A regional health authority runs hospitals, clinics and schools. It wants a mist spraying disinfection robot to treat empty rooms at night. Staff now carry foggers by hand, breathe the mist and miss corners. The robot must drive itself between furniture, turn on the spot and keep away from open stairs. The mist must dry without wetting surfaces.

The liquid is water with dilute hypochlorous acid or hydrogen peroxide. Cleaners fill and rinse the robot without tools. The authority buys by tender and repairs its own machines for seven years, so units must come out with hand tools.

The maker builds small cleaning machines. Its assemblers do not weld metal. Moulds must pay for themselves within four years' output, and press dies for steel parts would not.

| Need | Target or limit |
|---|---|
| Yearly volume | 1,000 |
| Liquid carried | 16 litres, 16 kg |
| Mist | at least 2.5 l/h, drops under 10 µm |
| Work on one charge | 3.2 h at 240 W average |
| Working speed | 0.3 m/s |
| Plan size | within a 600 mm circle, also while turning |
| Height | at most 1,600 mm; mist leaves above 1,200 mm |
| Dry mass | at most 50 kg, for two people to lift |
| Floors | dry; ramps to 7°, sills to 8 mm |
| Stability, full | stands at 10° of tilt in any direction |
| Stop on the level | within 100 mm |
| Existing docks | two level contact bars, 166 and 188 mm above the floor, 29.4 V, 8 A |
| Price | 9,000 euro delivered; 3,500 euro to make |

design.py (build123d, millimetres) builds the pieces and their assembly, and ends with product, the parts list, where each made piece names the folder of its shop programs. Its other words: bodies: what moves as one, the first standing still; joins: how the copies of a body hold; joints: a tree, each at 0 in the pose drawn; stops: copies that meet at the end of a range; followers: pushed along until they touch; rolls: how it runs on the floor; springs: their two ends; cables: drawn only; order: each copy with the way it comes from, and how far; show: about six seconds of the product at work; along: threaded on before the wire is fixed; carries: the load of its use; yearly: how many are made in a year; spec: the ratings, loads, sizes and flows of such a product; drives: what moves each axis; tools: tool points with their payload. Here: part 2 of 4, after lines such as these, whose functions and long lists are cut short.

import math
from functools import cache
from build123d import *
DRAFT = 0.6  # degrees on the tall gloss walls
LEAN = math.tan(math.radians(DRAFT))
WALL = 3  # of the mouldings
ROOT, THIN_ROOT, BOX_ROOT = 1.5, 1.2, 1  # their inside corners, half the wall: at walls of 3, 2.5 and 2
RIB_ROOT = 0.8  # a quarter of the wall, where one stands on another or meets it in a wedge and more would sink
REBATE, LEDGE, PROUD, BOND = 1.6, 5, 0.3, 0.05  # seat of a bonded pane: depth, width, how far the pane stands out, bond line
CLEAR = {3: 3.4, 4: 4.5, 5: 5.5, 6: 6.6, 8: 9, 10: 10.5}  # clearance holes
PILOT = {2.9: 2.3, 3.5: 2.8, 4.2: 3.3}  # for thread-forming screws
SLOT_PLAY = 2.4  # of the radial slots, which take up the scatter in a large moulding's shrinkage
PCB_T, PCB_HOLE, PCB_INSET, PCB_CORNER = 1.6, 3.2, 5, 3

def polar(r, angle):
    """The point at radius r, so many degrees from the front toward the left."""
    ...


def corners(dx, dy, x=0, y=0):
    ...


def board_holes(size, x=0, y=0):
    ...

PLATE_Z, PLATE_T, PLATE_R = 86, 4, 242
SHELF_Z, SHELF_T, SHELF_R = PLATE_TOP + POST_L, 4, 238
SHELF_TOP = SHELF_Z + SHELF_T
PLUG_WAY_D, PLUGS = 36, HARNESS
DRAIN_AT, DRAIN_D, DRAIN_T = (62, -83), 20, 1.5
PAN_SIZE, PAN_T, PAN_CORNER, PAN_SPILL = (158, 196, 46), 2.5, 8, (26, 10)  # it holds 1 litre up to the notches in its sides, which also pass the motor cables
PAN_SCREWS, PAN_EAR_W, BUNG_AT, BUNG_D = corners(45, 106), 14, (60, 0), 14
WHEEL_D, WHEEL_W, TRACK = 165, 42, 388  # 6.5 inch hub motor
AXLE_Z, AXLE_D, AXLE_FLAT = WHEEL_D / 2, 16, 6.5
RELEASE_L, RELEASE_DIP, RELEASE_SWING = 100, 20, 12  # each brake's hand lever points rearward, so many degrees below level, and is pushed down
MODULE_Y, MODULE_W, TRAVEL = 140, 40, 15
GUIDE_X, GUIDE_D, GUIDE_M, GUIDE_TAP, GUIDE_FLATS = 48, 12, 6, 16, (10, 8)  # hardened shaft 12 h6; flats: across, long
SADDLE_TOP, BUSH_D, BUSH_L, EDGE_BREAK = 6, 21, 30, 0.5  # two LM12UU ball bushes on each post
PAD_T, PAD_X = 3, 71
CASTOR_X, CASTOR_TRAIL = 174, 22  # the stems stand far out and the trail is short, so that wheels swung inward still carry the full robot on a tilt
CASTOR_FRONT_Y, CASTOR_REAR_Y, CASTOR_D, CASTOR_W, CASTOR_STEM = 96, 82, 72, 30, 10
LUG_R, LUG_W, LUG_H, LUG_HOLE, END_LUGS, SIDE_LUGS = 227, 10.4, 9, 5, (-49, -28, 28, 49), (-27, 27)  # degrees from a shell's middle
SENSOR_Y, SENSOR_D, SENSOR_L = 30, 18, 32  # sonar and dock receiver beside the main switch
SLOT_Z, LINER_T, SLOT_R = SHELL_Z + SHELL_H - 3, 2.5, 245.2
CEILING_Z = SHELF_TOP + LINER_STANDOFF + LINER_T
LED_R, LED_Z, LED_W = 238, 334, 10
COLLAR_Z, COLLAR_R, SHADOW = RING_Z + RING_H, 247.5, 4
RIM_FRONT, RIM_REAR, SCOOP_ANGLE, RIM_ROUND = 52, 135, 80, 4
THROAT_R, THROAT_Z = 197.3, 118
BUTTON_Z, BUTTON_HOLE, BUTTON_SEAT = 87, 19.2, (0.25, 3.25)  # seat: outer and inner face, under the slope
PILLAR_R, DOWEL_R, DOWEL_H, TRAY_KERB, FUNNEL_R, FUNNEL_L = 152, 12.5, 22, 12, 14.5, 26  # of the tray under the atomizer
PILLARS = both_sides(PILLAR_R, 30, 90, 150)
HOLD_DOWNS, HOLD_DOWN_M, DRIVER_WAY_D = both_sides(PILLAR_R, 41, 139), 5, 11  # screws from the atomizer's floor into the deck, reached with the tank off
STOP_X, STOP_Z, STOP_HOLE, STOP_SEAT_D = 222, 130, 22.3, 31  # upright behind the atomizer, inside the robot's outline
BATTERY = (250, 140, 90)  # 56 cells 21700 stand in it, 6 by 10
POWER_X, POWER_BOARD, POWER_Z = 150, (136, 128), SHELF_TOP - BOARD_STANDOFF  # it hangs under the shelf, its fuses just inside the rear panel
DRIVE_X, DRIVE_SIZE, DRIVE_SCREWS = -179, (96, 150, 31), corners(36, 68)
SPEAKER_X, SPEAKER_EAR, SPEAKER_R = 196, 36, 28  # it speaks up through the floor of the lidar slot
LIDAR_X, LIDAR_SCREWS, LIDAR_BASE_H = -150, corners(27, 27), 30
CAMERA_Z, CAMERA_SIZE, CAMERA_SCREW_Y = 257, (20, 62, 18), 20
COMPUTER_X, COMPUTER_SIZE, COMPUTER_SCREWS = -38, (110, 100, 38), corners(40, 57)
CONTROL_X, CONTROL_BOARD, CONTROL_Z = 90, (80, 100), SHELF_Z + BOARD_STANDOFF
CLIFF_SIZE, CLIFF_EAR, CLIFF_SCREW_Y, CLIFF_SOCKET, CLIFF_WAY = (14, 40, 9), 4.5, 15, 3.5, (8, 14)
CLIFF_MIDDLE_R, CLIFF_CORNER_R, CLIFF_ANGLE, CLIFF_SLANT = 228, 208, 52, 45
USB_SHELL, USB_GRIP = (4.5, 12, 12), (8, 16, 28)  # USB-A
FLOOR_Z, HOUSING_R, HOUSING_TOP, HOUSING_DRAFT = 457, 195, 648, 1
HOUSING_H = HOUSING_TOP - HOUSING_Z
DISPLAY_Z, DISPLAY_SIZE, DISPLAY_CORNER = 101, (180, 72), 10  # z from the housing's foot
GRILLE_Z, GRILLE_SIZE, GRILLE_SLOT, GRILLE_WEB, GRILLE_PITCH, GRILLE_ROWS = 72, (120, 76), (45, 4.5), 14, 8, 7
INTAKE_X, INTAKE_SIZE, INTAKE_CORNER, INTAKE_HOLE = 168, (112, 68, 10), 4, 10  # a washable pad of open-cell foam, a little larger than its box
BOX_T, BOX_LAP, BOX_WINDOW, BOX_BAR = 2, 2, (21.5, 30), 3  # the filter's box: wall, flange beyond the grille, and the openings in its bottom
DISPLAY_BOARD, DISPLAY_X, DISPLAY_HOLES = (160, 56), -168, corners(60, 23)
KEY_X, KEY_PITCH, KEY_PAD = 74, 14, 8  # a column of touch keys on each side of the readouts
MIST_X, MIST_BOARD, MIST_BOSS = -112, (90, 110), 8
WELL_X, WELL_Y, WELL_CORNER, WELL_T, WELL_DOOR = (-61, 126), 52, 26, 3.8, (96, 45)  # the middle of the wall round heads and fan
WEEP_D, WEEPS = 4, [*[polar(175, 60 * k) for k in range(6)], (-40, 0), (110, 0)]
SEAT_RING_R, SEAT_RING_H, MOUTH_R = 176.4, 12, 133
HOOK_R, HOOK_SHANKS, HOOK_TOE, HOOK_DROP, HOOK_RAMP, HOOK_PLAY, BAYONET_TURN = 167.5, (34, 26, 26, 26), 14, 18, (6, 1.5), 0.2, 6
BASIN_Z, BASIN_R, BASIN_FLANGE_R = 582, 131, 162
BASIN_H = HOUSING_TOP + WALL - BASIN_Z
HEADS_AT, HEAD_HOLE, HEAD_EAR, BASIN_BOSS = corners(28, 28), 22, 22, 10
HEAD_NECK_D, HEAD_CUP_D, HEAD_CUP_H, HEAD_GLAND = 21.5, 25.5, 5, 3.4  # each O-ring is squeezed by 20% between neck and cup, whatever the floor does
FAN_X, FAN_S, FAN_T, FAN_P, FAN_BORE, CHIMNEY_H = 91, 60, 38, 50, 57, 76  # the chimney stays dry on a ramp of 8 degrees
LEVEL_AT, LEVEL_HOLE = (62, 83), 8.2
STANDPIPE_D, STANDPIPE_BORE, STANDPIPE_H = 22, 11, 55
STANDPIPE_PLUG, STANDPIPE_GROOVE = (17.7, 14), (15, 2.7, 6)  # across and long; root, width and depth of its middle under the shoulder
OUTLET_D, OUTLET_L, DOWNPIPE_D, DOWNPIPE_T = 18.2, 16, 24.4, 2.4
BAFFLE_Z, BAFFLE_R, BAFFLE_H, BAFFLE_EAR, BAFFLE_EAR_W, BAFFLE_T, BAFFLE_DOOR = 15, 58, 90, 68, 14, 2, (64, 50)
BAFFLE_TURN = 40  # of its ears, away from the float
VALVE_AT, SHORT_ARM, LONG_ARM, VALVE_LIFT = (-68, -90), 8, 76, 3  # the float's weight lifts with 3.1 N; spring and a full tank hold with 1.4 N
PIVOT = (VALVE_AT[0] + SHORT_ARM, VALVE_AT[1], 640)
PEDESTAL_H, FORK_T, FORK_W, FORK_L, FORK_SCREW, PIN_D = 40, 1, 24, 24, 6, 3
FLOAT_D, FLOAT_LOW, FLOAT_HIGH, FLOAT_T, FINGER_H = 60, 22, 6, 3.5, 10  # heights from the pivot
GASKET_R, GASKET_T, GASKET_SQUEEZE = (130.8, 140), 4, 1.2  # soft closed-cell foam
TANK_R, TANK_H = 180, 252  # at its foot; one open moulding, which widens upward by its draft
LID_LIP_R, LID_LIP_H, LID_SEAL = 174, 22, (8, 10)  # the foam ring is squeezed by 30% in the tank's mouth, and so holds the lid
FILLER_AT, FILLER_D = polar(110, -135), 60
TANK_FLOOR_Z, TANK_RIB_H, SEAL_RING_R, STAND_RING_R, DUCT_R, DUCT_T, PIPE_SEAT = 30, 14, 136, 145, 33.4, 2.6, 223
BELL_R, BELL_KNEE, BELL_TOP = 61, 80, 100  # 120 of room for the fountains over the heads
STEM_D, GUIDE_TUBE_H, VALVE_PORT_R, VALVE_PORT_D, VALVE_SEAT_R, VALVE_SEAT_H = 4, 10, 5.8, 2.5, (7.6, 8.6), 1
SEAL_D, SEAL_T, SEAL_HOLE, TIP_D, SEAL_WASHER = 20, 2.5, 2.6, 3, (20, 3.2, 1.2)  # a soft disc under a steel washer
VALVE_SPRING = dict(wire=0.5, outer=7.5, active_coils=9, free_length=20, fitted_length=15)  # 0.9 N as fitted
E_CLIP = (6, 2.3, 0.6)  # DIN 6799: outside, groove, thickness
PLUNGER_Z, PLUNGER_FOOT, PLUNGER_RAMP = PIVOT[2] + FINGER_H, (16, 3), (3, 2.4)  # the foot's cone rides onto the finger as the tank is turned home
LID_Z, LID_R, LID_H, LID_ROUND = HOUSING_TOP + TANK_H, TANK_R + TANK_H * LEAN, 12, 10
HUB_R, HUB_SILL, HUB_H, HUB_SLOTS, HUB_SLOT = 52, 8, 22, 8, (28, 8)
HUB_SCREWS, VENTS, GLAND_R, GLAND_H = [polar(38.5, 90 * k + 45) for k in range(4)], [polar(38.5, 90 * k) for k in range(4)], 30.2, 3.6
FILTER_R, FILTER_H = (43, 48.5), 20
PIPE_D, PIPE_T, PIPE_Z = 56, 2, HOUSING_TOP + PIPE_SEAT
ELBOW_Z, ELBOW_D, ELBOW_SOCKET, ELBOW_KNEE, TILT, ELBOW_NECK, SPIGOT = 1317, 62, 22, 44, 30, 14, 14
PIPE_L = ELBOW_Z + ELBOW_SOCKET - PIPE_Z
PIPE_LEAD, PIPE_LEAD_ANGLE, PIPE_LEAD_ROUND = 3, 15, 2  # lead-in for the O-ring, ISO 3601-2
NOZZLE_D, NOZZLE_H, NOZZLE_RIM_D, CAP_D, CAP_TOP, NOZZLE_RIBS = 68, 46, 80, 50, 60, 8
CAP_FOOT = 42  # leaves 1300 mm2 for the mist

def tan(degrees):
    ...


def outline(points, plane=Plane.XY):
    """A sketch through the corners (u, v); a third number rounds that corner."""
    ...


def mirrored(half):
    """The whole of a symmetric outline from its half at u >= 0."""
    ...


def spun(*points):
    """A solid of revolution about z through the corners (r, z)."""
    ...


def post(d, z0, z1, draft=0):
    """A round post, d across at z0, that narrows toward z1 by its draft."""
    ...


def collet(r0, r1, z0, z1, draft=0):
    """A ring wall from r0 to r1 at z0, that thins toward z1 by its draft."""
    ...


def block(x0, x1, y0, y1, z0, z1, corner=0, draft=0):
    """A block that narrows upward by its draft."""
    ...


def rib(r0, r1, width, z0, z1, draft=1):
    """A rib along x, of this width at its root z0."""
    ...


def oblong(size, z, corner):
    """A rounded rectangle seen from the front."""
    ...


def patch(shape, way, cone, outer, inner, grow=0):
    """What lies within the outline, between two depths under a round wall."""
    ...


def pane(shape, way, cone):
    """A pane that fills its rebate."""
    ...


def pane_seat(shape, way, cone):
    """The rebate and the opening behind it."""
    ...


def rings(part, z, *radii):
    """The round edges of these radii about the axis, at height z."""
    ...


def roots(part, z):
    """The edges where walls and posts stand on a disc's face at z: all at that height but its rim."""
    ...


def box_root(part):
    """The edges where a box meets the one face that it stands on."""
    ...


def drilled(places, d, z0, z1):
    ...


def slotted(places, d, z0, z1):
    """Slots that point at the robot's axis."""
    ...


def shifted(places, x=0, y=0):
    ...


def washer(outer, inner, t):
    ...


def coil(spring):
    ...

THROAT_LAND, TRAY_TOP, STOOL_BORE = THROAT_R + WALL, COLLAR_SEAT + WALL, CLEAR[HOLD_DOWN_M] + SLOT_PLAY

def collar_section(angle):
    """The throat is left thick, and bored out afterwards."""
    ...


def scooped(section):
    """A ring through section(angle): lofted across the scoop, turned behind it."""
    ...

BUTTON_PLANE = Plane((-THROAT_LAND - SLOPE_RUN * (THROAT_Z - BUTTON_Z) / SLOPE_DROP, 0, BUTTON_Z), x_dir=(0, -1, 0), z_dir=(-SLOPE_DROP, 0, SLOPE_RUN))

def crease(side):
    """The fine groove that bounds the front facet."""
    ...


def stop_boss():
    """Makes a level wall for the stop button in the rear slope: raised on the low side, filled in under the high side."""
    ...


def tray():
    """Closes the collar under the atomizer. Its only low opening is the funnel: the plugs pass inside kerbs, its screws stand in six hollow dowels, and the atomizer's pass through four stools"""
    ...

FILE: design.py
def make_collar(button_hole=True):
    with BuildPart() as collar:
        add(scooped(collar_section))
        add(spun((0, TRAY_TOP), (THROAT_R - 0.45, TRAY_TOP, RIB_ROOT), (THROAT_R, THROAT_Z + 1), (0, THROAT_Z + 1)), mode=Mode.SUBTRACT)
        add([crease(1), crease(-1)], mode=Mode.SUBTRACT)
        add(tray())
        add(stop_boss())
        with Locations((STOP_X, 0)):
            add([post(STOP_SEAT_D, STOP_Z, RIM_REAR + 1, -3), post(STOP_SEAT_D, STOP_Z - WALL, THROAT_Z - 5, -3)], mode=Mode.SUBTRACT)
            add(post(STOP_HOLE, STOP_Z - WALL, STOP_Z), mode=Mode.SUBTRACT)
        with Locations(BUTTON_PLANE):
            add(post(34, -2, -BUTTON_SEAT[1], 70))
            add(post(28, 0.5, -BUTTON_SEAT[0], 73), mode=Mode.SUBTRACT)
            if button_hole:
                add(post(BUTTON_HOLE, 2, -6), mode=Mode.SUBTRACT)
    return collar.part


# ---------------------------------------------------------------- Atomizer

def housing_r(z, depth=0):
    return HOUSING_R - depth - z * tan(HOUSING_DRAFT)


@cache
def housing_cone(depth):
    return spun((0, -10), (housing_r(-10, depth), -10), (housing_r(HOUSING_H, depth), HOUSING_H), (0, HOUSING_H)).rotate(Axis.Z, 90)


def display_shape():
    return oblong(DISPLAY_SIZE, DISPLAY_Z, DISPLAY_CORNER)


def grille_shape():
    return oblong(GRILLE_SIZE, GRILLE_Z, 8)


def hook_slot(shank):
    """The way for a hook at the rear: its end stops the tank's turn, and the toe lies under the top beyond that end."""
    half, length = WALL / 2 + SLOT_PLAY / 2 + 0.3, shank + HOOK_R * math.radians(BAYONET_TURN) + 1.5
    return collet(HOOK_R - half, HOOK_R + half, HOUSING_H - WALL, HOUSING_H) & block(0, HOUSING_R, -HOOK_PLAY, length, 0, HOUSING_H + 1)


def make_housing():
    top, under = HOUSING_H, HOUSING_H - WALL
    with BuildPart() as housing:
        add(spun((housing_r(0), 0), (housing_r(top), top, 4), (MOUTH_R, top), (MOUTH_R, under), (housing_r(under, WALL), under, 1.5), (housing_r(0, WALL), 0)).rotate(Axis.Z, 90))
        add(collet(SEAT_RING_R - 2.4, SEAT_RING_R, top, top + SEAT_RING_H, 2))  # centres the tank
        add([hook_slot(shank).rotate(Axis.Z, 90 * k) for k, shank in enumerate(HOOK_SHANKS)], mode=Mode.SUBTRACT)
        add([*drilled(PILLARS, CLEAR[4], under, top), *drilled(HOLD_DOWNS, DRIVER_WAY_D, under, top)], mode=Mode.SUBTRACT)
        add([pane_seat(display_shape(), -1, housing_cone), pane_seat(grille_shape(), 1, housing_cone)], mode=Mode.SUBTRACT)
    return housing.part


DISPLAY_SCREWS = shifted(DISPLAY_HOLES, y=DISPLAY_Z)


def make_display_lens():
    """Smoked polycarbonate; the display board hangs on four bosses on its back."""
    with BuildPart() as lens:
        add(pane(display_shape(), -1, housing_cone))
        for y, z in DISPLAY_SCREWS:
            boss = Location(Plane.YZ) * Pos(y, z, DISPLAY_X)
            add(post(6, 0, -20, -1).moved(boss) & housing_cone(1))
            add(post(PILOT[2.9] + 0.1, 0, -12, DRAFT).moved(boss), mode=Mode.SUBTRACT)
    return lens.part


def make_grille():
    """Air inlet."""
    with BuildPart() as grille:
        add(pane(grille_shape(), 1, housing_cone))
        with BuildSketch(Plane.YZ), Locations((0, GRILLE_Z)):
            Circle(CLEAR[4] / 2)
            with GridLocations(GRILLE_SLOT[0] + GRILLE_WEB, GRILLE_PITCH, 2, GRILLE_ROWS):
                SlotOverall(*GRILLE_SLOT)
        extrude(amount=300, mode=Mode.SUBTRACT)
    return grille.part


INTAKE = Pos(INTAKE_X, 0, GRILLE_Z) * Location(Plane.YZ)  # on the bottom of the filter's box; z points outward
BOX_BACK, BOX_BOSS_H = WALL + BOND + BOX_T, housing_r(GRILLE_Z, REBATE) - INTAKE_X


def filter_room(out):
    """The inside of the filter's box, grown by so much; it widens outward."""
    w, h = [side / 2 - LEDGE + out for side in GRILLE_SIZE]
    room = block(-w, w, -h, h, -out, 40, 3 + out, -1)
    return room.fillet(BOX_ROOT + out, room.edges().group_by(Axis.Z)[0]).moved(INTAKE)


def make_filter_box():
    """Bonded to the inside of the housing behind the grille, so that the inlet's air must pass the filter."""
    with BuildPart() as box:
        add(patch(grille_shape(), 1, housing_cone, WALL + BOND, BOX_BACK, BOX_LAP))
        add(filter_room(BOX_T) & housing_cone(BOX_BACK - 1))
        fillet(box_root(box), BOX_ROOT)
        add(filter_room(0), mode=Mode.SUBTRACT)
        add(post(2 * LUG_HOLE + 1.2, 0, BOX_BOSS_H + 1, 1).moved(INTAKE) & housing_cone(REBATE))
        add([post(LUG_HOLE, BOX_BOSS_H - LUG_H, BOX_BOSS_H + 1).moved(INTAKE), post(LUG_HOLE, BOX_BOSS_H - LUG_H, -BOX_T, 1).moved(INTAKE)], mode=Mode.SUBTRACT)
        pitch = [side + BOX_BAR for side in BOX_WINDOW]
        with BuildSketch(Plane(INTAKE)):
            with GridLocations(2 * pitch[0] + 2 * LUG_HOLE, 0, 2, 1), GridLocations(*pitch, 2, 2):
                RectangleRounded(*BOX_WINDOW, 2)
        extrude(amount=-BOX_T, mode=Mode.SUBTRACT)
    return box.part


def make_intake_filter():
    with BuildPart() as pad:
        with BuildSketch():
            RectangleRounded(*INTAKE_SIZE[:2], INTAKE_CORNER)
            Circle(INTAKE_HOLE / 2, mode=Mode.SUBTRACT)
        extrude(amount=INTAKE_SIZE[2])
    return pad.part


FOOT_H, PILLAR_H, PILLAR_NECK = FLOOR_Z - COLLAR_Z - TRAY_TOP, HOUSING_TOP - WALL - FLOOR_Z, 16
SOCKET_HOLE = 20.2  # GX20
WELL_TOP, DOWNPIPE_TOP = BASIN_Z - 1 - FLOOR_Z, BASIN_Z - OUTLET_L + 6 - FLOOR_Z


def well():
    """The fan draws from inside this wall, so all air comes in by its two doors, through the heads' fins. It also keeps drips from the board."""
    def side(out):
        t = out * WELL_T / 2
        return block(WELL_X[0] - t, WELL_X[1] + t, -WELL_Y - t, WELL_Y + t, WALL, WELL_TOP, WELL_CORNER + t, out * 0.55)

    with BuildPart() as wall:
        add(side(1))
        add([side(-1), rib(-2 * WELL_Y, 2 * WELL_Y, WELL_DOOR[0], WELL_TOP, WELL_TOP - WELL_DOOR[1]).rotate(Axis.Z, 90)], mode=Mode.SUBTRACT)
    return wall.part


def downpipe(out):
    """Leads the basin's overflow to just over the tray's funnel."""
    return post(DOWNPIPE_D + 2 * out, DOWNPIPE_TOP, 0, -DRAFT).moved(Pos(DRAIN_AT))


def make_atomizer_floor():
    """Six hollow pillars carry basin and tank straight down to the deck, and stand over the tray's dowels"""
    neck = PILLAR_H - PILLAR_NECK
    with BuildPart() as floor:
        add(post(2 * HOUSING_R, 0, WALL))
        add(collet(housing_r(0, WALL + 4), housing_r(0, WALL + 1.6), WALL, WALL + 6, 3))
        with Locations(*PILLARS):
            add(spun((0, -FOOT_H), (15.6, -FOOT_H), (15.8, 0), (15.4, WALL), (9.5, neck), (4.8, neck), (4.5, PILLAR_H), (0, PILLAR_H)))
            add(spun((0, -FOOT_H), (13.2, -FOOT_H), (7, neck - 2.5), (PILOT[4.2] / 2 - 0.1, neck - 2.5), (PILOT[4.2] / 2 + 0.1, PILLAR_H), (0, PILLAR_H)), mode=Mode.SUBTRACT)
        add([well(), downpipe(DOWNPIPE_T)])
        fillet([*roots(floor, 0), *roots(floor, WALL)], THIN_ROOT)
        add(downpipe(0), mode=Mode.SUBTRACT)
        with Locations(*board_holes(MIST_BOARD, MIST_X)):
            add(post(6.4, WALL, WALL + MIST_BOSS, 1))
            add(post(PILOT[2.9], WALL + MIST_BOSS, 2), mode=Mode.SUBTRACT)
        with Locations(*HOLD_DOWNS):  # kerbs lead the screws in, and keep drips from them
            add(collet(DRIVER_WAY_D / 2 + 1.5, DRIVER_WAY_D / 2 + 3.7, WALL, WALL + TRAY_KERB, 1))
        add([*drilled(PLUGS, SOCKET_HOLE, 0, WALL), *drilled(WEEPS, WEEP_D, 0, WALL), slotted(HOLD_DOWNS, CLEAR[HOLD_DOWN_M], 0, WALL)], mode=Mode.SUBTRACT)
    return floor.part


def head_places():
    """Fins and sockets point at the nearer door of the well."""
    return [Pos(x, y) * Rot(0, 0, math.copysign(90, y)) for x, y in HEADS_AT]


HEAD_SCREWS = [tuple((place * Pos(0, y)).position)[:2] for place in head_places() for y in (-HEAD_EAR, HEAD_EAR)]
FAN_SCREWS = corners(FAN_P / 2, FAN_P / 2, FAN_X)
BAFFLE_SCREWS = [polar(BAFFLE_EAR, angle - BAFFLE_TURN) for angle in (90, -90)]
FORK_SCREWS = [(PIVOT[0] - FORK_SCREW, PIVOT[1]), (PIVOT[0] + FORK_SCREW, PIVOT[1])]


def pedestal(inset):
    (x, y), half = PIVOT[:2], FORK_W / 2 + FORK_T - inset
    return block(x - half - 1, x + half + 1, y - half, y + half, 0, PEDESTAL_H - inset, 6 - inset, 1)


def make_basin():
    """The shallow pan in which the mist is made"""
    foot, flange = BASIN_R - BASIN_H * tan(1), BASIN_H - WALL
    with BuildPart() as basin:
        add(spun((0, 0), (foot, 0, 4.5), (BASIN_R, flange), (BASIN_FLANGE_R, flange), (BASIN_FLANGE_R, BASIN_H), (BASIN_R - WALL, BASIN_H, 1), (foot - WALL, WALL, 1.5), (0, WALL)))
        add(collet(GASKET_R[0] - 1.6, GASKET_R[0], BASIN_H, BASIN_H + GASKET_T - 1.5, 5))  # centres the gasket
        add([*drilled(PILLARS, 5.2, flange, BASIN_H), *drilled(HOLD_DOWNS, DRIVER_WAY_D + 1, flange, BASIN_H)], mode=Mode.SUBTRACT)
        with Locations((FAN_X, 0)):  # air chimney, its mouth above the liquid
            add(spun((0, -BASIN_BOSS), (FAN_BORE / 2 + 2, -BASIN_BOSS), (FAN_BORE / 2 + 2.2, 0), (FAN_BORE / 2 + 2.2, WALL), (FAN_BORE / 2 + 1, CHIMNEY_H), (0, CHIMNEY_H)))
            add(post(FAN_BORE, -BASIN_BOSS, CHIMNEY_H, 1), mode=Mode.SUBTRACT)
        with Locations(*HEAD_SCREWS, *FAN_SCREWS):
            add(post(7.4, WALL / 2, -BASIN_BOSS, 1))
            add(post(PILOT[3.5], -BASIN_BOSS, 0.5), mode=Mode.SUBTRACT)
        with Locations(*HEADS_AT):
            cup = HEAD_CUP_D / 2
            add(spun((cup, 0), (cup + 2.6, 0), (cup + 2.5, -HEAD_CUP_H), (cup + 0.6, -HEAD_CUP_H), (cup + 0.04, 1.2 - HEAD_CUP_H)))
            add(post(HEAD_HOLE, 0, WALL), mode=Mode.SUBTRACT)
        with Locations(DRAIN_AT):  # the standpipe's seat
            add(post(OUTLET_D + 4.6, 0, -OUTLET_L, 1))
            add([post(OUTLET_D, WALL, -OUTLET_L, DRAFT), post(OUTLET_D + 1.4, WALL, WALL - 2, 25)], mode=Mode.SUBTRACT)
        add(drilled([LEVEL_AT], LEVEL_HOLE, 0, WALL), mode=Mode.SUBTRACT)
        with Locations(*BAFFLE_SCREWS):
            add(post(7.4, WALL, BAFFLE_Z, 1))
            add(post(PILOT[3.5] + 0.1, BAFFLE_Z, WALL, DRAFT), mode=Mode.SUBTRACT)
        add(pedestal(0))
        add(pedestal(2.5), mode=Mode.SUBTRACT)
        with Locations(*FORK_SCREWS):
            add(post(6.4, PEDESTAL_H - 1, PEDESTAL_H - 12, 1))
            add(post(PILOT[2.9], PEDESTAL_H, PEDESTAL_H - 10), mode=Mode.SUBTRACT)
    return basin.part


def make_standpipe():
    """The basin's overflow; pulled out, it drains the basin. Origin on its shoulder"""
    r, bore, plug, long = STANDPIPE_D / 2, STANDPIPE_BORE / 2, STANDPIPE_PLUG[0] / 2, STANDPIPE_PLUG[1]
    root, width, middle = STANDPIPE_GROOVE
    with BuildPart() as standpipe:
        add(spun((bore, -long), (plug - 1, -long), (plug, 1 - long), (plug, 0), (r, 0), (r, STANDPIPE_H), (bore, STANDPIPE_H)))
        add(collet(root / 2, r, -middle - width / 2, -middle + width / 2), mode=Mode.SUBTRACT)
    return standpipe.part


def baffle_body(depth):
    return post(2 * (BAFFLE_R - depth), 0, BAFFLE_H, 1)


def baffle_doors():
    return rib(-BAFFLE_EAR, BAFFLE_EAR, BAFFLE_DOOR[0], 0, BAFFLE_DOOR[1], 3).rotate(Axis.Z, BAFFLE_TURN)


def make_baffle():
    """A sleeve round the heads: air comes in by its two doors and leaves with the mist into the tank's bell"""
    with BuildPart() as baffle:
        add(baffle_body(0))
        with BuildSketch():
            SlotCenterToCenter(2 * BAFFLE_EAR, BAFFLE_EAR_W, rotation=90)
        extrude(amount=BAFFLE_T)
        add([baffle_body(BAFFLE_T), baffle_doors(), *drilled([(0, -BAFFLE_EAR), (0, BAFFLE_EAR)], 3.8, 0, BAFFLE_T)], mode=Mode.SUBTRACT)
    return baffle.part


FORK_PIN_Z = PIVOT[2] - BASIN_Z - PEDESTAL_H
FORK_H, FORK_HOLE = FORK_PIN_Z + 5, PIN_D + 0.2


def make_float_fork():
    t, w = FORK_T, FORK_W / 2
    with BuildPart() as fork:
        extrude(outline(mirrored([(w + t, 0, 2 * t), (w + t, FORK_H), (w, FORK_H), (w, t, t)]), Plane.XZ), amount=FORK_L / 2, both=True)
        add(drilled([(0, -FORK_SCREW), (0, FORK_SCREW)], 3.2, 0, t), mode=Mode.SUBTRACT)
        with BuildSketch(Plane.YZ), Locations((0, FORK_PIN_Z)):
            Circle(FORK_HOLE / 2)
        extrude(amount=FORK_W, both=True, mode=Mode.SUBTRACT)
    return fork.part


FLOAT_BORE, FLOAT_BARREL = PIN_D + 0.3, FORK_W - 0.8


def float_hollow():
    return post(FLOAT_D - 2 * FLOAT_T, -FLOAT_LOW, FLOAT_HIGH - FLOAT_T, DRAFT).moved(Pos(0, LONG_ARM))


def make_float():
    """Origin on the pivot. The sinking float raises the finger on the short arm"""
    with BuildPart() as lever:
        with Locations((0, LONG_ARM)):
            add([post(FLOAT_D, 0, -FLOAT_LOW, DRAFT), post(FLOAT_D, 0, FLOAT_HIGH, 1)])
        with Locations(Rot(0, 0, 90)):
            add([rib(-SHORT_ARM, LONG_ARM - FLOAT_D / 2 + 2, 3.4, 0, z, 2) for z in (4, -4)])
        with Locations((0, -SHORT_ARM)):
            add(spun((0, -4), (2.3, -4), (2.5, 0), (2.2, FINGER_H, 2), (0, FINGER_H)))
        Cylinder(3.5, FLOAT_BARREL, rotation=(0, 90, 0))
        add(float_hollow(), mode=Mode.SUBTRACT)
        Cylinder(FLOAT_BORE / 2, FORK_W, rotation=(0, 90, 0), mode=Mode.SUBTRACT)
    return lever.part


def make_float_cap():
    with BuildPart() as cap:
        add(post(FLOAT_D, 0, -FLOAT_T, -1))
        add(collet(FLOAT_D / 2 - FLOAT_T - 2, FLOAT_D / 2 - FLOAT_T - 0.05, 0, 2.5, 3))
    return cap.part


def make_tank_gasket():
    return washer(2 * GASKET_R[1], 2 * GASKET_R[0], GASKET_T)


# ---------------------------------------------------------------- Tank, pipe and nozzle

def tank_r(z, depth=0):
    return TANK_R - depth + z * LEAN


TANK_FLOOR_TOP, DUCT_TOP = TANK_FLOOR_Z + WALL, TANK_H + LID_H - WALL - 2
SEAL_RING_Z = WALL + GASKET_T - GASKET_SQUEEZE


def duct_r(z, depth=0):
    return DUCT_R - depth - (z - TANK_FLOOR_Z) * LEAN


def bell_r(z, depth=0):
    return duct_r(z, depth) + BELL_R - DUCT_R


def bell_cone(depth):
    """The two corners between bell and duct, so deep under the wetted face."""
    knee, top = BELL_KNEE - depth / 2, BELL_TOP - depth / 2
    return [(bell_r(knee, depth), knee, 8 - depth), (duct_r(top, depth), top, 5 + depth)]


def hook_notch():
    """What a hook at the rear leaves free for the housing's top, with a ramp onto its toe."""
    seat, (run, fall) = -WALL - HOOK_PLAY, HOOK_RAMP
    with BuildPart() as notch:
        extrude(outline([(0, 0), (-HOOK_TOE, 0), (-HOOK_TOE, seat - fall), (run - HOOK_TOE, seat), (0, seat)], Plane.YZ.offset(HOOK_R - 10)), amount=100, dir=(1, 0, 0))
    return notch.part


def hook(shank):
    """A tab that hangs from the tank's floor at the rear."""
    half, lean = WALL / 2 + 0.3, (TANK_FLOOR_Z + HOOK_DROP) * LEAN
    with BuildPart() as tab:
        extrude(outline([(shank, TANK_FLOOR_Z), (-HOOK_TOE, TANK_FLOOR_Z), (lean - HOOK_TOE, -HOOK_DROP, 3), (shank - lean, -HOOK_DROP, 3)], Plane.YZ), amount=TANK_R, dir=(1, 0, 0))
        add(collet(HOOK_R - half, HOOK_R + half, TANK_FLOOR_Z, -HOOK_DROP, DRAFT), mode=Mode.INTERSECT)
        add(hook_notch(), mode=Mode.SUBTRACT)
    return tab.part


def make_tank():
    """Wall, floor, bell and mist duct are one moulding without a seam. Inside and underside"""
    under, top, low, lip = TANK_FLOOR_Z, TANK_FLOOR_TOP, TANK_FLOOR_Z - TANK_RIB_H, PIPE_SEAT - WALL
    wall = [(tank_r(0), 0), (tank_r(TANK_H), TANK_H), (tank_r(TANK_H, WALL - 1), TANK_H), (tank_r(TANK_H - 3, WALL), TANK_H - 3)]
    wet = [(tank_r(top, WALL), top, 1.5), (bell_r(top), top, 1.5), *bell_cone(0), (duct_r(DUCT_TOP), DUCT_TOP)]
    seat = [(PIPE_D / 2 + 1.2, DUCT_TOP), (PIPE_D / 2 + 0.5, DUCT_TOP - 2), (PIPE_D / 2 + 0.15, PIPE_SEAT), (PIPE_D / 2 - PIPE_T, PIPE_SEAT), (PIPE_D / 2 - PIPE_T, lip)]
    foot = SEAT_RING_R + SLOT_PLAY / 2
    dry = [(duct_r(lip, DUCT_T), lip), *bell_cone(DUCT_T)[::-1], (bell_r(low, DUCT_T), low), (BELL_R, low), (BELL_R + 0.25, under), (foot - under * LEAN, under, 1), (foot, 0)]
    with BuildPart() as tank:
        add(spun(*wall, *wet, *seat, *dry))
        add(collet(SEAL_RING_R - WALL, SEAL_RING_R, under, SEAL_RING_Z, DRAFT))
        add(collet(STAND_RING_R - WALL, STAND_RING_R, under, WALL, DRAFT))  # stands on the basin, and so sets the gasket's squeeze and the valve's height
        with PolarLocations(0, 12, 15):
            add(rib(BELL_R - 1, foot + 1, 2.2, under, low))
        add([hook(shank).rotate(Axis.Z, 90 * k) for k, shank in enumerate(HOOK_SHANKS)])
        with Locations(VALVE_AT):
            add(post(8.4, under, under - GUIDE_TUBE_H, 1))
            add(collet(*VALVE_SEAT_R, top, top + VALVE_SEAT_H, 15))
            add(post(STEM_D + 0.4, under - GUIDE_TUBE_H, top), mode=Mode.SUBTRACT)
        add(drilled(shifted([polar(VALVE_PORT_R, 90 * k) for k in range(4)], *VALVE_AT), VALVE_PORT_D, under, top), mode=Mode.SUBTRACT)
    return tank.part


PLUNGER_SHOULDER = HOUSING_TOP + TANK_FLOOR_Z - GUIDE_TUBE_H - VALVE_LIFT - PLUNGER_Z
PLUNGER_SEAT = HOUSING_TOP + TANK_FLOOR_TOP + VALVE_SEAT_H - PLUNGER_Z

PLUNGER_GROOVE, GROOVE_W = PLUNGER_SEAT + SEAL_T + SEAL_WASHER[2], E_CLIP[2] + 0.05
PLUNGER_L, PLUNGER_BODY = PLUNGER_GROOVE + 2.3, 6.2


def make_plunger():
    foot, t, stem, tip = PLUNGER_FOOT[0] / 2, PLUNGER_FOOT[1], STEM_D / 2, TIP_D / 2
    with BuildPart() as plunger:
        add(spun((0, 0), (foot - PLUNGER_RAMP[0], 0), (foot, PLUNGER_RAMP[1]), (foot, t), (PLUNGER_BODY / 2, t), (PLUNGER_BODY / 2, PLUNGER_SHOULDER), (stem, PLUNGER_SHOULDER), (stem, PLUNGER_SEAT), (tip, PLUNGER_SEAT),
                 (tip, PLUNGER_L - EDGE_BREAK), (tip - EDGE_BREAK, PLUNGER_L), (0, PLUNGER_L)))
        add(collet(E_CLIP[1] / 2, stem, PLUNGER_GROOVE, PLUNGER_GROOVE + GROOVE_W), mode=Mode.SUBTRACT)
    return plunger.part


def make_valve_seal():
    return washer(SEAL_D, SEAL_HOLE, SEAL_T)


def make_valve_spring():
    return coil(VALVE_SPRING)


def make_lid():
    under, ribs = LID_H - WALL, LID_H - WALL - 8
    with BuildPart() as lid:
        add(spun((LID_R, 0), (LID_R - 0.15, LID_H, LID_ROUND), (PIPE_D / 2 + 0.3, LID_H), (PIPE_D / 2 + 0.3, under), (LID_R - WALL - 0.15, under, LID_ROUND - WALL), (LID_R - WALL, 0)))
        add(collet(LID_LIP_R - 2, LID_LIP_R + 0.2, under + 1, under - LID_LIP_H, DRAFT))  # carries the seal
        fillet(rings(lid, under, LID_LIP_R - 2, LID_LIP_R + 0.2), RIB_ROOT)
        with PolarLocations(0, 8, 22.5):
            add(rib(46, LID_LIP_R - 1, 1.7, under, ribs))
        with Locations(FILLER_AT):
            add(collet(FILLER_D / 2, FILLER_D / 2 + 2, under, ribs, 1))
        add(collet(HUB_R - 2.6, HUB_R, LID_H, LID_H + HUB_SILL, 1))
        add(collet(GLAND_R, GLAND_R + 2.4, LID_H, LID_H + GLAND_H, 1))  # O-ring gland
        fillet(rings(lid, LID_H, HUB_R, HUB_R - 2.6, GLAND_R + 2.4), RIB_ROOT)
        add([*drilled(HUB_SCREWS, 3.8, under, LID_H), *drilled(VENTS, 6, under, LID_H), *drilled([FILLER_AT], FILLER_D, under, LID_H)], mode=Mode.SUBTRACT)
    return lid.part


def make_lid_seal():
    return washer(2 * (LID_LIP_R + LID_SEAL[0]), 2 * LID_LIP_R, LID_SEAL[1])


def hub_slots():
    half, high = HUB_SLOT[0] / 2, HUB_SILL + HUB_SLOT[1]
    with BuildPart() as slot:
        extrude(outline(mirrored([(half, HUB_SILL), (half - HUB_SLOT[1] * tan(3), high, 3.5)]), Plane.YZ.offset(HUB_R - 8)), amount=13, dir=(1, 0, 0))
    return [slot.part.rotate(Axis.Z, 360 * k / HUB_SLOTS) for k in range(HUB_SLOTS)]


def make_hub():
    """Origin at the lid's top. Its slots let air into the tank, its sleeve guides the pipe and shuts the O-ring in."""
    under, bore = HUB_H - 2.5, PIPE_D / 2 + 0.2
    with BuildPart() as hub:
        add(spun((HUB_R, HUB_SILL), (HUB_R - 0.3, HUB_H, 2), (bore + 1, HUB_H), (bore + 0.3, HUB_H - 1), (bore, GLAND_H), (bore + 2.3, GLAND_H), (bore + 2.6, under, THIN_ROOT), (HUB_R - 2.8, under, THIN_ROOT), (HUB_R - 2.5, HUB_SILL)))
        add(hub_slots(), mode=Mode.SUBTRACT)
        with Locations(*HUB_SCREWS):
            add(post(7.4, under, 0, 1))
            add(post(PILOT[3.5] + 0.1, 0, under - 0.5, DRAFT), mode=Mode.SUBTRACT)
    return hub.part


def make_breather_filter():
    return washer(2 * FILTER_R[1], 2 * FILTER_R[0], FILTER_H)


def make_pipe():
    """56 x 2 drain pipe. Both ends have the lead-in, so either may pass the O-ring."""
    r, bore, tip = PIPE_D / 2, PIPE_D / 2 - PIPE_T, PIPE_D / 2 - PIPE_LEAD * tan(PIPE_LEAD_ANGLE)
    with BuildPart() as pipe:
        add(spun((bore, 0), (tip, 0), (r, PIPE_LEAD, PIPE_LEAD_ROUND), (r, PIPE_L - PIPE_LEAD, PIPE_LEAD_ROUND), (tip, PIPE_L), (bore, PIPE_L)))
    return pipe.part


KNEE = Pos(0, 0, ELBOW_KNEE) * Rot(0, -TILT, 0)
ELBOW_BORE = PIPE_D / 2 - 0.8


ELBOW_MOUTH = KNEE * Pos(0, 0, ELBOW_NECK + SPIGOT)


def elbow_bores():
    """The passage as two halves, one seen straight from the socket and one straight from above the mouth."""
    socket, high, mouth = PIPE_D / 2 + BOND, 2 * ELBOW_KNEE, ELBOW_MOUTH.position
    slanted = post(2 * ELBOW_BORE + 0.4, -ELBOW_KNEE, ELBOW_NECK + SPIGOT).moved(KNEE)
    lower = spun((0, 0), (socket + 0.8, 0), (socket + 0.22, 1), (socket, ELBOW_SOCKET), (ELBOW_BORE, ELBOW_SOCKET), (ELBOW_BORE - (high - ELBOW_SOCKET) * LEAN, high), (0, high))
    with BuildPart() as upper:
        for z in (ELBOW_SOCKET, high):
            with BuildSketch(Plane.XY.offset(z)), Locations((mouth.X, 0)):
                shrink = (high - z) * tan(1)
                Ellipse(ELBOW_BORE * math.cos(math.radians(TILT)) - shrink, ELBOW_BORE - shrink)
        loft()
    return lower - (block(-40, 40, -40, 40, ELBOW_KNEE, high).split(Plane.YZ.offset(-20)) - slanted), upper.part & slanted


def make_elbow():
    r, top = ELBOW_D / 2, ELBOW_NECK + SPIGOT
    with BuildPart() as elbow:
        add(post(ELBOW_D, 0, ELBOW_KNEE))
        with Locations(KNEE):
            add(spun((0, 0), (r, 0), (r, top - 1), (r - 0.6, top), (0, top)))
        with BuildSketch(Plane.XY.offset(ELBOW_KNEE)):  # the outside of the knee
            Circle(r)
            split(bisect_by=Plane.YZ)
        revolve(axis=Axis((0, 0, ELBOW_KNEE), (0, -1, 0)), revolution_arc=TILT)
        add(list(elbow_bores()), mode=Mode.SUBTRACT)
    return elbow.part


NOZZLE_THROAT, CAP_T = NOZZLE_H - 12, 2.5


def nozzle_cap(depth):
    r = CAP_D / 2 - depth
    return spun((0, CAP_FOOT), (r, CAP_FOOT), (r - 0.3, CAP_TOP - depth, 5 - depth), (0, CAP_TOP - depth))


def under_the_cap():
    """The ribs rise along this cone from the throat to the cap's foot."""
    return spun((0, NOZZLE_THROAT), (ELBOW_D / 2 - 0.6, NOZZLE_THROAT), (CAP_D / 2 + 0.2, CAP_FOOT), (0, CAP_FOOT))


def nozzle_mouth():
    """All that lies over the throat, out to the middle of the cup's wall."""
    r, rim = ELBOW_D / 2 + 1, NOZZLE_RIM_D / 2 - 1.4
    return spun((0, NOZZLE_THROAT), (r, NOZZLE_THROAT), (r + 2.2, NOZZLE_H - 8), (rim, NOZZLE_H - 1), (rim, NOZZLE_H), (0, NOZZLE_H))


def make_nozzle():
    """A flared cup; the mist leaves between its rim and a cap that stands on ribs."""
    r, socket, rim = NOZZLE_D / 2, ELBOW_D / 2 + BOND, NOZZLE_RIM_D / 2
    with BuildPart() as nozzle:
        add(spun((r, 0), (r + 0.5, NOZZLE_H - 9, 6), (rim, NOZZLE_H - 2), (rim + 0.05, NOZZLE_H), (rim - 2.8, NOZZLE_H), (socket + 1.2, NOZZLE_H - 8, 6), (socket - 0.9, NOZZLE_THROAT), (socket - 0.65, SPIGOT), (socket, SPIGOT), (socket + 0.15, 0)))
        add(nozzle_cap(0))
        with PolarLocations(0, NOZZLE_RIBS, 180 / NOZZLE_RIBS):
            add((rib(CAP_D / 2 - 1, rim, 2.2, NOZZLE_THROAT, NOZZLE_H) & nozzle_mouth()) - under_the_cap())
        add(nozzle_cap(CAP_T), mode=Mode.SUBTRACT)
    return nozzle.part


# ---------------------------------------------------------------- Circuit boards

def bare_board(size, holes=None):
    with BuildPart() as board:
        with BuildSketch():
            RectangleRounded(*size, PCB_CORNER)
            with Locations(*(holes or board_holes(size))):
                Circle(PCB_HOLE / 2, mode=Mode.SUBTRACT)
        extrude(amount=PCB_T)
    return board.part


def make_power_board():
    return bare_board(POWER_BOARD)


def make_control_board():
    return bare_board(CONTROL_BOARD)


def make_mist_board():
    return bare_board(MIST_BOARD)


def make_display_board():
    return bare_board(DISPLAY_BOARD, DISPLAY_HOLES)


# Sockets of the boards, in each board's own x and y
POWER_SOCKETS = dict(battery=(52, 44), charger=(14, -56), drive=(-50, 44), mist=(2, -10), stop=(-40, 10), computer=(-52, -23), control=(-55, 0))
CONTROL_SOCKETS = dict(supply=(-17, 43), mist=(3, 43), button=(20, 43), ring=(33, 24), computer=(-33, 10), drive=(-14, -43), front=(33, 8), rear=(33, -7), sonar=(33, -22), dock=(14, -43))
MIST_SOCKETS = dict(supply=(22, -46), signal=(22, 47), head1=(37, 27), head2=(37, 13), head3=(37, -1), head4=(37, -15), fan=(37, -29), level=(-20, 47), display=(-37, 0))
DISPLAY_SOCKET = (0, -18)

# ---------------------------------------------------------------- Bought units

MOTOR_SEAT = TRACK / 2 - MODULE_Y - MODULE_W / 2  # from the tyre's middle to the axle's collar
RIM_R, AIR_GAP_R, MOTOR_BEARINGS = 63, 52, (-17, 9)


def make_hub_stator():
    """Origin in the middle of the tyre, z pointing inboard."""
    end = MOTOR_SEAT + MODULE_W
    with BuildPart() as stator:
        with BuildSketch():
            Circle(AIR_GAP_R)
            Circle(32, mode=Mode.SUBTRACT)
            with PolarLocations(AIR_GAP_R - 6, 27):
                Rectangle(14, 3, mode=Mode.SUBTRACT)
        extrude(amount=12, both=True)
        add(spun((0, -17), (8.5, -17), (8.5, -4), (33, -4), (33, 4), (8.5, 4), (8.5, 22), (11, 22), (11, MOTOR_SEAT), (AXLE_D / 2, MOTOR_SEAT), (AXLE_D / 2, end - 1), (AXLE_D / 2 - 1, end), (0, end)))
        add([block(-8, 8, AXLE_FLAT, 9, MOTOR_SEAT, end), post(8, end, 0)], mode=Mode.SUBTRACT)
    return stator.part


def make_hub_bearing():
    return washer(35, 17, 10)  # 6003-2RS


def make_hub_encoder():
    return washer(58, 17, 3)


def make_hub_rotor():
    w = WHEEL_W / 2
    with BuildPart() as rotor:
        add(spun((0, -w - 1), (20, -w - 1), (RIM_R - 6, 1 - w), (RIM_R, 1.5 - w), (RIM_R, w - 1), (9, w - 1), (9, 19.2), (17.6, 19.2), (17.6, 10), (22, 10), (22, 16), (57, 16), (57, -16), (22, -16), (22, -8), (17.6, -8), (17.6, -18), (0, -18)))
    return rotor.part


BRAKE_D, BRAKE_DISC_Z, BRAKE_DISC_T, BRAKE_GAP = 80, WHEEL_W / 2 - 1, 2, 0.2


def make_hub_brake():
    """Coil, springs and armature, on the axle between wheel and carrier; drawn released"""
    r, face, back = BRAKE_D / 2, BRAKE_DISC_Z + BRAKE_DISC_T + BRAKE_GAP, MOTOR_SEAT - 1
    with BuildPart() as brake:
        add(spun((11, face), (r, face), (r, back, 1), (11, back)))
        add(collet(r - 2, r, face + 3, face + 3.5), mode=Mode.SUBTRACT)
    return brake.part


RELEASE_Z, RELEASE_T = BRAKE_DISC_Z + 7, 4


def make_hub_brake_lever():
    """The brake's hand release: ball ramps under its ring draw the armature off, and rest in a detent at each end. It points along +x"""
    r = BRAKE_D / 2
    with BuildPart() as lever:
        with BuildSketch(Plane.XY.offset(RELEASE_Z)):
            Circle(r + 4)
            with Locations((RELEASE_L / 2, 0)):
                SlotOverall(RELEASE_L, 10)
            Circle(r + 0.05, mode=Mode.SUBTRACT)
        extrude(amount=RELEASE_T)
        with Locations((RELEASE_L - 5, 0)):  # grip, behind the tyre
            add(spun((0, RELEASE_Z), (4.5, RELEASE_Z), (4.5, RELEASE_Z - 14, 2), (0, RELEASE_Z - 14)))
    return lever.part


def make_hub_brake_disc():
    return washer(BRAKE_D - 2, 46, BRAKE_DISC_T)


def make_hub_magnets():
    with BuildPart() as magnets:
        add(collet(AIR_GAP_R + 0.6, 57, -12, 12))
        with PolarLocations(AIR_GAP_R + 1.5, 30):
            Box(3, 1, 24, mode=Mode.SUBTRACT)
    return magnets.part


def make_tyre():
    w = WHEEL_W / 2
    with BuildPart() as tyre:
        add(spun((RIM_R, -w), (WHEEL_D / 2, -w, 17), (WHEEL_D / 2, w, 17), (RIM_R, w)))
    return tyre.part


CASTOR_AXLE, CASTOR_STEM_L = CASTOR_D / 2 - PLATE_Z, 15


def make_castor_head():
    with BuildPart() as head:
        add(spun((0, -13), (6, -13), (6, -6), (20, -6), (20, 0, 2), (CASTOR_STEM / 2, 0), (CASTOR_STEM / 2, CASTOR_STEM_L - 1), (CASTOR_STEM / 2 - 1, CASTOR_STEM_L), (0, CASTOR_STEM_L)))
        add(block(-25, 25, -18, 18, -15, CASTOR_STEM_L), mode=Mode.INTERSECT)  # spanner flats
    return head.part


def make_castor_fork():
    """The wheel trails toward +x."""
    half = CASTOR_W / 2 + 0.5
    with BuildPart() as fork:
        with BuildSketch(Plane.XZ):
            with BuildLine():
                FilletPolyline((-21, -12), (CASTOR_TRAIL - 12, CASTOR_AXLE - 32), (CASTOR_TRAIL + 36, CASTOR_AXLE - 8), (CASTOR_TRAIL + 8, -12), radius=23)
                Line((CASTOR_TRAIL + 8, -12), (-21, -12))
            make_face()
        extrude(amount=half + 3.5, both=True)
        fillet(fork.edges().filter_by(Axis.Y, reverse=True).filter_by(lambda e: e.center().Z < -13), 2.5)
        add(spun((0, -16), (22, -16, 3), (22, -6.2, 2), (0, -6.2)))
        with Locations(Location((CASTOR_TRAIL, 0, CASTOR_AXLE), (90, 0, 0))):
            Cylinder(CASTOR_D / 2 + 1.5, 2 * half, mode=Mode.SUBTRACT)
            Cylinder(4, 2 * half + 2)
            Cylinder(6.5, 2 * half + 9)
            Cylinder(6.5, 2 * half, mode=Mode.SUBTRACT)
            Cylinder(4, 2 * half)
        add(post(12.2, -6, -13.2), mode=Mode.SUBTRACT)
    return fork.part


def make_castor_wheel():
    w = CASTOR_W / 2
    with BuildPart() as wheel:
        add(spun((4.1, -w), (CASTOR_D / 2, -w, 11), (CASTOR_D / 2, w, 11), (4.1, w)))
    return wheel.part


def make_bush():
    """Linear ball bush, with its two grooves and its end seals."""
    r, bore = BUSH_D / 2 - 0.01, GUIDE_D / 2 + 0.02
    with BuildPart() as bush:
        add(spun((bore, 0), (r - 0.4, 0), (r, 0.4), (r, BUSH_L - 0.4), (r - 0.4, BUSH_L), (bore, BUSH_L)))
        add([collet(10, r, 3.5, 4.8), collet(10, r, BUSH_L - 4.8, BUSH_L - 3.5), post(17.4, 0, 0.6), post(17.4, BUSH_L - 0.6, BUSH_L)], mode=Mode.SUBTRACT)
    return bush.part


def make_bump_pad():
    with BuildPart() as pad:
        add(post(10, 0, -PAD_T, 15))
    return pad.part


def socket(x, y, z, size, plane=Plane.XY):
    """A keyed socket that stands 6 high on the plane."""
    w, d = size[0] / 2, size[1] / 2
    shell = block(-w, w, -d, d, 0, 6) - (block(1 - w, w - 1, 1 - d, d - 1, 1, 6) - block(-1, 1, d - 2, d, 0, 6))
    return shell.moved(Pos(x, y, z) * Location(plane))


BATTERY_SOCKETS = dict(power=(BATTERY[0] / 2, -22, 45), switch=(BATTERY[0] / 2, 35, 45))


def make_battery():
    with BuildPart() as pack:
        Box(*BATTERY, align=(Align.CENTER, Align.CENTER, Align.MIN))
        fillet(pack.edges(), 4)
        add([socket(*BATTERY_SOCKETS["power"], (18, 12), Plane.YZ), socket(*BATTERY_SOCKETS["switch"], (10, 9), Plane.YZ)])
    return pack.part


def cased(size, ear, screws):
    """A box with a screw flange along each side and cooling grooves on top."""
    x, y = size[0] / 2, size[1] / 2
    case = block(-x, x, -y, y, 0, size[2], 3) + block(-x, x, -y - ear, y + ear, 0, 3, 3)
    return case - [*drilled(screws, CLEAR[4], 0, 3), *[block(k - 2, k + 2, 4 - y, y - 4, size[2] - 6, size[2]) for k in range(8 - int(x), 8, 8)]]


DRIVE_SOCKETS = dict(left=(30, -46), power=(30, -22), bus=(30, 14), right=(30, 46))


def make_servo_drive():
    with BuildPart() as drive:
        add(cased((DRIVE_SIZE[0], DRIVE_SIZE[1] - 28, DRIVE_SIZE[2]), 14, DRIVE_SCREWS))
        add([socket(x, y, DRIVE_SIZE[2], (13, 20)) for x, y in DRIVE_SOCKETS.values()])
    return drive.part


COMPUTER_REAR = dict(supply=38, control=-14, antenna=22, speaker=-34)
COMPUTER_FRONT = dict(lidar=42, camera=-42)  # the plugs lie beside the lidar
COMPUTER_PORT_Z = 12


def make_computer():
    x = COMPUTER_SIZE[0] / 2
    with BuildPart() as computer:
        add(cased(COMPUTER_SIZE, 13, COMPUTER_SCREWS))
        add([socket(x, y, COMPUTER_PORT_Z, (11, 9), Plane.YZ) for y in COMPUTER_REAR.values()])
        with Locations(*[(-x, y, COMPUTER_PORT_Z) for y in COMPUTER_FRONT.values()]):
            Box(USB_SHELL[2] + 0.5, *USB_SHELL[:2], align=(Align.MIN, Align.CENTER, Align.CENTER), mode=Mode.SUBTRACT)
    return computer.part


def make_usb_plug():
    """It points along +x, on edge; origin on the grip's front."""
    with BuildPart() as plug:
        with BuildSketch(Plane.YZ):
            RectangleRounded(*USB_GRIP[:2], 2.4)
        extrude(amount=9 - USB_GRIP[2])
        with BuildSketch(Plane.YZ):
            Circle(2.8)
        extrude(amount=-USB_GRIP[2])
        with BuildSketch(Plane.YZ):
            RectangleRounded(USB_SHELL[0] + 0.04, USB_SHELL[1] + 0.04, 0.3)  # the socket's springs grip it
        extrude(amount=USB_SHELL[2])
    return plug.part


def make_cliff_sensor():
    """Origin on the plate's underside; it looks down and toward +x, and its socket looks up through the plate."""
    x, y, deep = CLIFF_SIZE[0] / 2, CLIFF_SIZE[1] / 2, CLIFF_SIZE[2]
    heel = x - (deep - CLIFF_EAR) / tan(CLIFF_SLANT)
    with BuildPart() as sensor:
        add(block(-x, x, -y, y, -CLIFF_EAR, 0, 4))
        extrude(outline([(-x, -CLIFF_EAR), (-x, -deep), (heel, -deep), (x, -CLIFF_EAR)], Plane.XZ), amount=10, both=True)
        with Locations(Pos((x + heel) / 2, 0, -(deep + CLIFF_EAR) / 2) * Rot(0, -CLIFF_SLANT, 0)):
            add(drilled([(0, -4), (0, 4)], 5, -1, 0.8), mode=Mode.SUBTRACT)
        add(drilled([(0, -CLIFF_SCREW_Y), (0, CLIFF_SCREW_Y)], CLEAR[3], -CLIFF_EAR, 0), mode=Mode.SUBTRACT)
        add(socket(CLIFF_SOCKET, 0, PLATE_T - 6, (6.5, 12)))
    return sensor.part


def make_barrel_sensor():
    """Its head seats on z = 0."""
    r = SENSOR_D / 2
    with BuildPart() as sensor:
        add([spun((0, -SENSOR_L), (r, -SENSOR_L), (r, 0), (r + 1.5, 0), (r + 1.5, 2, 0.8), (r - 2, 2), (r - 2, 1.5), (0, 1.5)), socket(0, 0, -SENSOR_L, (12, 7), -Plane.XY)])
    return sensor.part


LIDAR_SOCKET = -20


def make_lidar_base():
    with BuildPart() as base:
        add([block(-34, 34, -34, 34, 0, SLOT_Z - SHELF_TOP - 1, 6), post(70, 0, LIDAR_BASE_H), post(14, 0, LIDAR_BASE_H + 12), socket(LIDAR_SOCKET, 34, COMPUTER_PORT_Z, (12, 9), -Plane.XZ)])
        add(drilled(LIDAR_SCREWS, 3, 0, 8), mode=Mode.SUBTRACT)
    return base.part


def make_lidar_rotor():
    with BuildPart() as rotor:
        add(spun((7.1, 0.4), (34, 0.4), (33, 24, 3), (0, 24), (0, 12.2), (7.1, 12.2)))
        with BuildSketch(Plane.YZ.offset(-29)), Locations((-10, 13), (10, 13)):  # laser and receiver
            Circle(6)
        extrude(amount=-10, mode=Mode.SUBTRACT)
    return rotor.part


def make_depth_camera():
    """Origin in the middle of its back; it looks along -x."""
    with BuildPart() as camera:
        with BuildSketch(Plane.YZ):
            RectangleRounded(*CAMERA_SIZE[1:], 5)
        extrude(amount=-CAMERA_SIZE[0])
        with BuildSketch(Plane.YZ.offset(-CAMERA_SIZE[0])), Locations((-20, 0), (0, 0), (20, 0)):
            Circle(4.5)
        extrude(amount=1.5, mode=Mode.SUBTRACT)
        with BuildSketch(Plane.YZ), Locations((-CAMERA_SCREW_Y, 0), (CAMERA_SCREW_Y, 0)):
            Circle(1.5)
        extrude(amount=-6, mode=Mode.SUBTRACT)
        add(socket(-10, -CAMERA_SIZE[1] / 2, 0, (10, 7), Plane.XZ))
    return camera.part


def make_speaker():
    top = SLOT_Z - SHELF_TOP - 0.5
    with BuildPart() as speaker:
        with BuildSketch():
            SlotCenterToCenter(2 * SPEAKER_EAR, 14, rotation=90)
        extrude(amount=3)
        add(spun((0, 0), (SPEAKER_R, 0), (SPEAKER_R, top, 2), (SPEAKER_R - 5, top), (8, top - 6), (0, top - 6)))
        add(drilled([(0, -SPEAKER_EAR), (0, SPEAKER_EAR)], CLEAR[4], 0, 3), mode=Mode.SUBTRACT)
    return speaker.part


def make_antenna():
    with BuildPart() as antenna:
        add(block(-7, 7, -22, 22, 0, 2, 2))
    return antenna.part


def make_led_strip():
    root = LED_R - (LED_Z - CEILING_Z - LINER_T) * LEAN
    with BuildPart() as strip:
        add(spun((root, 0), (root + 2.2, 0), (root + 2.2, LED_W), (root - LED_W * LEAN, LED_W)))
    return strip.part


def make_grommet(hole, bore):
    r, way = hole / 2, bore / 2
    with BuildPart() as grommet:
        add(spun((way, -3, 1), (r - 0.5, -3), (r + 1.4, 0), (r, 0), (r, SHELF_T), (r + 2, SHELF_T), (r + 2, SHELF_T + 2.5, 1), (way, SHELF_T + 2.5, 1)))
    return grommet.part


def make_push_button():
    """19 mm panel button; its head seats on z = 0."""
    with BuildPart() as body:
        add(spun((0, -30), (8.5, -30), (8.5, -16), (9.5, -16), (9.5, 0), (11, 0), (11, 1.2), (10.2, 2), (7.35, 2), (7.35, -3.1), (0, -3.1)))
        add([block(x - 0.25, x + 0.25, -1.4, 1.4, -37, -30) for x in (-4.75, 0, 4.75)])
    return body.part


def make_button_cap():
    with BuildPart() as cap:
        add(spun((0, -0.5), (7.25, -0.5), (7.25, 2.3, 0.25), (0, 2.3)))
    return cap.part


def hexagon_nut(d, flats, high):
    with BuildPart() as nut:
        with BuildSketch():
            RegularPolygon(flats / 2, 6, major_radius=False)
            Circle(d / 2, mode=Mode.SUBTRACT)
        extrude(amount=high)
    return nut.part


def make_stop_body():
    with BuildPart() as body:
        add(spun((0, -13), (11, -13), (11, 0), (14.75, 0), (14.75, 11, 1.2), (9.2, 11), (9.2, 5), (0, 5)))
    return body.part


def make_stop_head():
    with BuildPart() as head:
        add(spun((0, 10), (9, 10), (9, 20), (20, 20, 1.5), (20, 39, 9.5), (0, 39)))
    return head.part


def make_stop_nut():
    return washer(29, 22, 6)


def make_stop_contacts():
    with BuildPart() as contacts:
        add([block(-14.75, 14.75, -14.75, 14.75, -19, -13, 2), block(-9.85, -0.15, -19, 19, -47, -19), block(0.15, 9.85, -19, 19, -47, -19)])
    return contacts.part


def gx_socket(poles):
    """GX20 panel socket; the plug comes from +z."""
    with BuildPart() as shell:
        add(spun((0, -8.5), (10, -8.5), (10, -2.5), (12, -2.5), (12, 0), (10, 0), (10, 13), (8.5, 13), (8.5, 1), (0, 1)))
        add(drilled([polar(5.5, 360 * k / poles + 45) for k in range(poles)], 2.4, -13.5, -8.5))
    return shell.part


def make_gx_plug():
    with BuildPart() as plug:
        add(spun((0, 1), (8.35, 1), (8.35, 13), (10, 13), (10, 5.5), (11.75, 5.5), (11.75, 17), (10.5, 17), (10.5, 36), (7, 46), (4, 46), (4, 40), (0, 40)))
    return plug.part


HEAD_BOX, HEAD_DEPTH, HEAD_SOCKET = 12, 34, (20, 0, -7.5)


def make_mist_head():
    """A 20 mm piezo disc over its oscillator and heat sink; origin on top of its flange. The step on its neck shuts the O-ring into the basin's cup."""
    neck, step, gland, low = HEAD_NECK_D / 2, HEAD_CUP_D / 2 - 0.15, BASIN_BOSS - HEAD_GLAND, BASIN_BOSS - HEAD_CUP_H - 0.3
    with BuildPart() as head:
        with BuildSketch():
            SlotCenterToCenter(2 * HEAD_EAR, 10, rotation=90)
        extrude(amount=-3)
        add(spun((0, -3), (16, -3), (16, low), (step, low), (step, gland), (neck, gland), (neck, BASIN_BOSS + 2), (10, BASIN_BOSS + 2), (10, BASIN_BOSS + 1), (0, BASIN_BOSS + 1)))
        add([block(-18, HEAD_SOCKET[0], -16, 16, -HEAD_DEPTH, -3), socket(*HEAD_SOCKET, (10, 7), Plane.YZ)])
        add(drilled([(0, -HEAD_EAR), (0, HEAD_EAR)], 3.8, -3, 0), mode=Mode.SUBTRACT)
        with GridLocations(0, 5, 1, 6):  # between the fins
            add(block(-18, HEAD_SOCKET[0], -1.6, 1.6, -HEAD_DEPTH, -HEAD_BOX), mode=Mode.SUBTRACT)
    return head.part


def make_touch_pad():
    edges = [(u, math.sqrt(housing_r(DISPLAY_Z, REBATE - 0.4) ** 2 - (KEY_X + u) ** 2) + DISPLAY_X) for u in (KEY_PAD / 2, -KEY_PAD / 2)]
    with BuildPart() as pad:
        extrude(outline([(-KEY_PAD / 2, 0), (KEY_PAD / 2, 0), *edges], Plane.XZ), amount=KEY_PAD / 2, both=True)
    return pad.part


def make_filler_cap():
    """Origin on the lid's top."""
    r = FILLER_D / 2
    with BuildPart() as cap:
        add([spun((0, 0), (r - 3, 0), (r - 3, -12), (r - 1, -12), (r + 0.4, -9), (r + 0.4, 0), (r + 5, 0), (r + 5, 2.5, 1.5), (0, 2.5)), block(-15, 15, -2, 2, 2.5, 9, 1.5)])
    return cap.part


def make_bung():
    """Origin on the pan's underside."""
    r = BUNG_D / 2
    with BuildPart() as bung:
        add([spun((0, -2), (r + 3, -2, 1), (r + 3, 0), (r + 0.3, 0), (r + 0.3, PAN_T), (r + 0.8, PAN_T), (r - 1, PAN_T + 4), (0, PAN_T + 4)), block(r, r + 22, -5, 5, -2, -0.4, 3)])
    return bung.part


def o_ring(bore, cord):
    with BuildPart() as ring:
        Torus((bore + cord) / 2, cord / 2)
    return ring.part


FAN_HUB, FAN_FLANGE, FAN_STRUT = 31, 4, 3


def make_fan_frame():
    """The outlet face lies on z = 0 and the air flows toward -z."""
    with BuildPart() as frame:
        with BuildSketch(Plane.XY, Plane.XY.offset(FAN_T - FAN_FLANGE)):
            RectangleRounded(FAN_S, FAN_S, 4)
        extrude(amount=FAN_FLANGE)
        add(post(FAN_S - 0.4, 0, FAN_T))
        add([post(FAN_BORE, 0, FAN_T), *drilled(corners(FAN_P / 2, FAN_P / 2), 4.3, 0, FAN_T)], mode=Mode.SUBTRACT)
        add([post(FAN_HUB, 0, FAN_STRUT), post(6, 0, 15)])
        with PolarLocations(0, 3, -90):
            add(block(0, FAN_BORE / 2 + 0.5, -1.9, 1.9, 0, FAN_STRUT))
    return frame.part


def make_fan_rotor():
    low, high = FAN_STRUT + 0.4, FAN_T - 0.5
    with BuildPart() as rotor:
        with PolarLocations(FAN_HUB / 2 + 4, 7), Locations((0, 0, (low + high) / 2)):
            Box(14, 1, 34, rotation=(25, 0, 0))
        add(post(FAN_HUB, low, high))
        add(post(6.2, low, 15.2), mode=Mode.SUBTRACT)
    return rotor.part
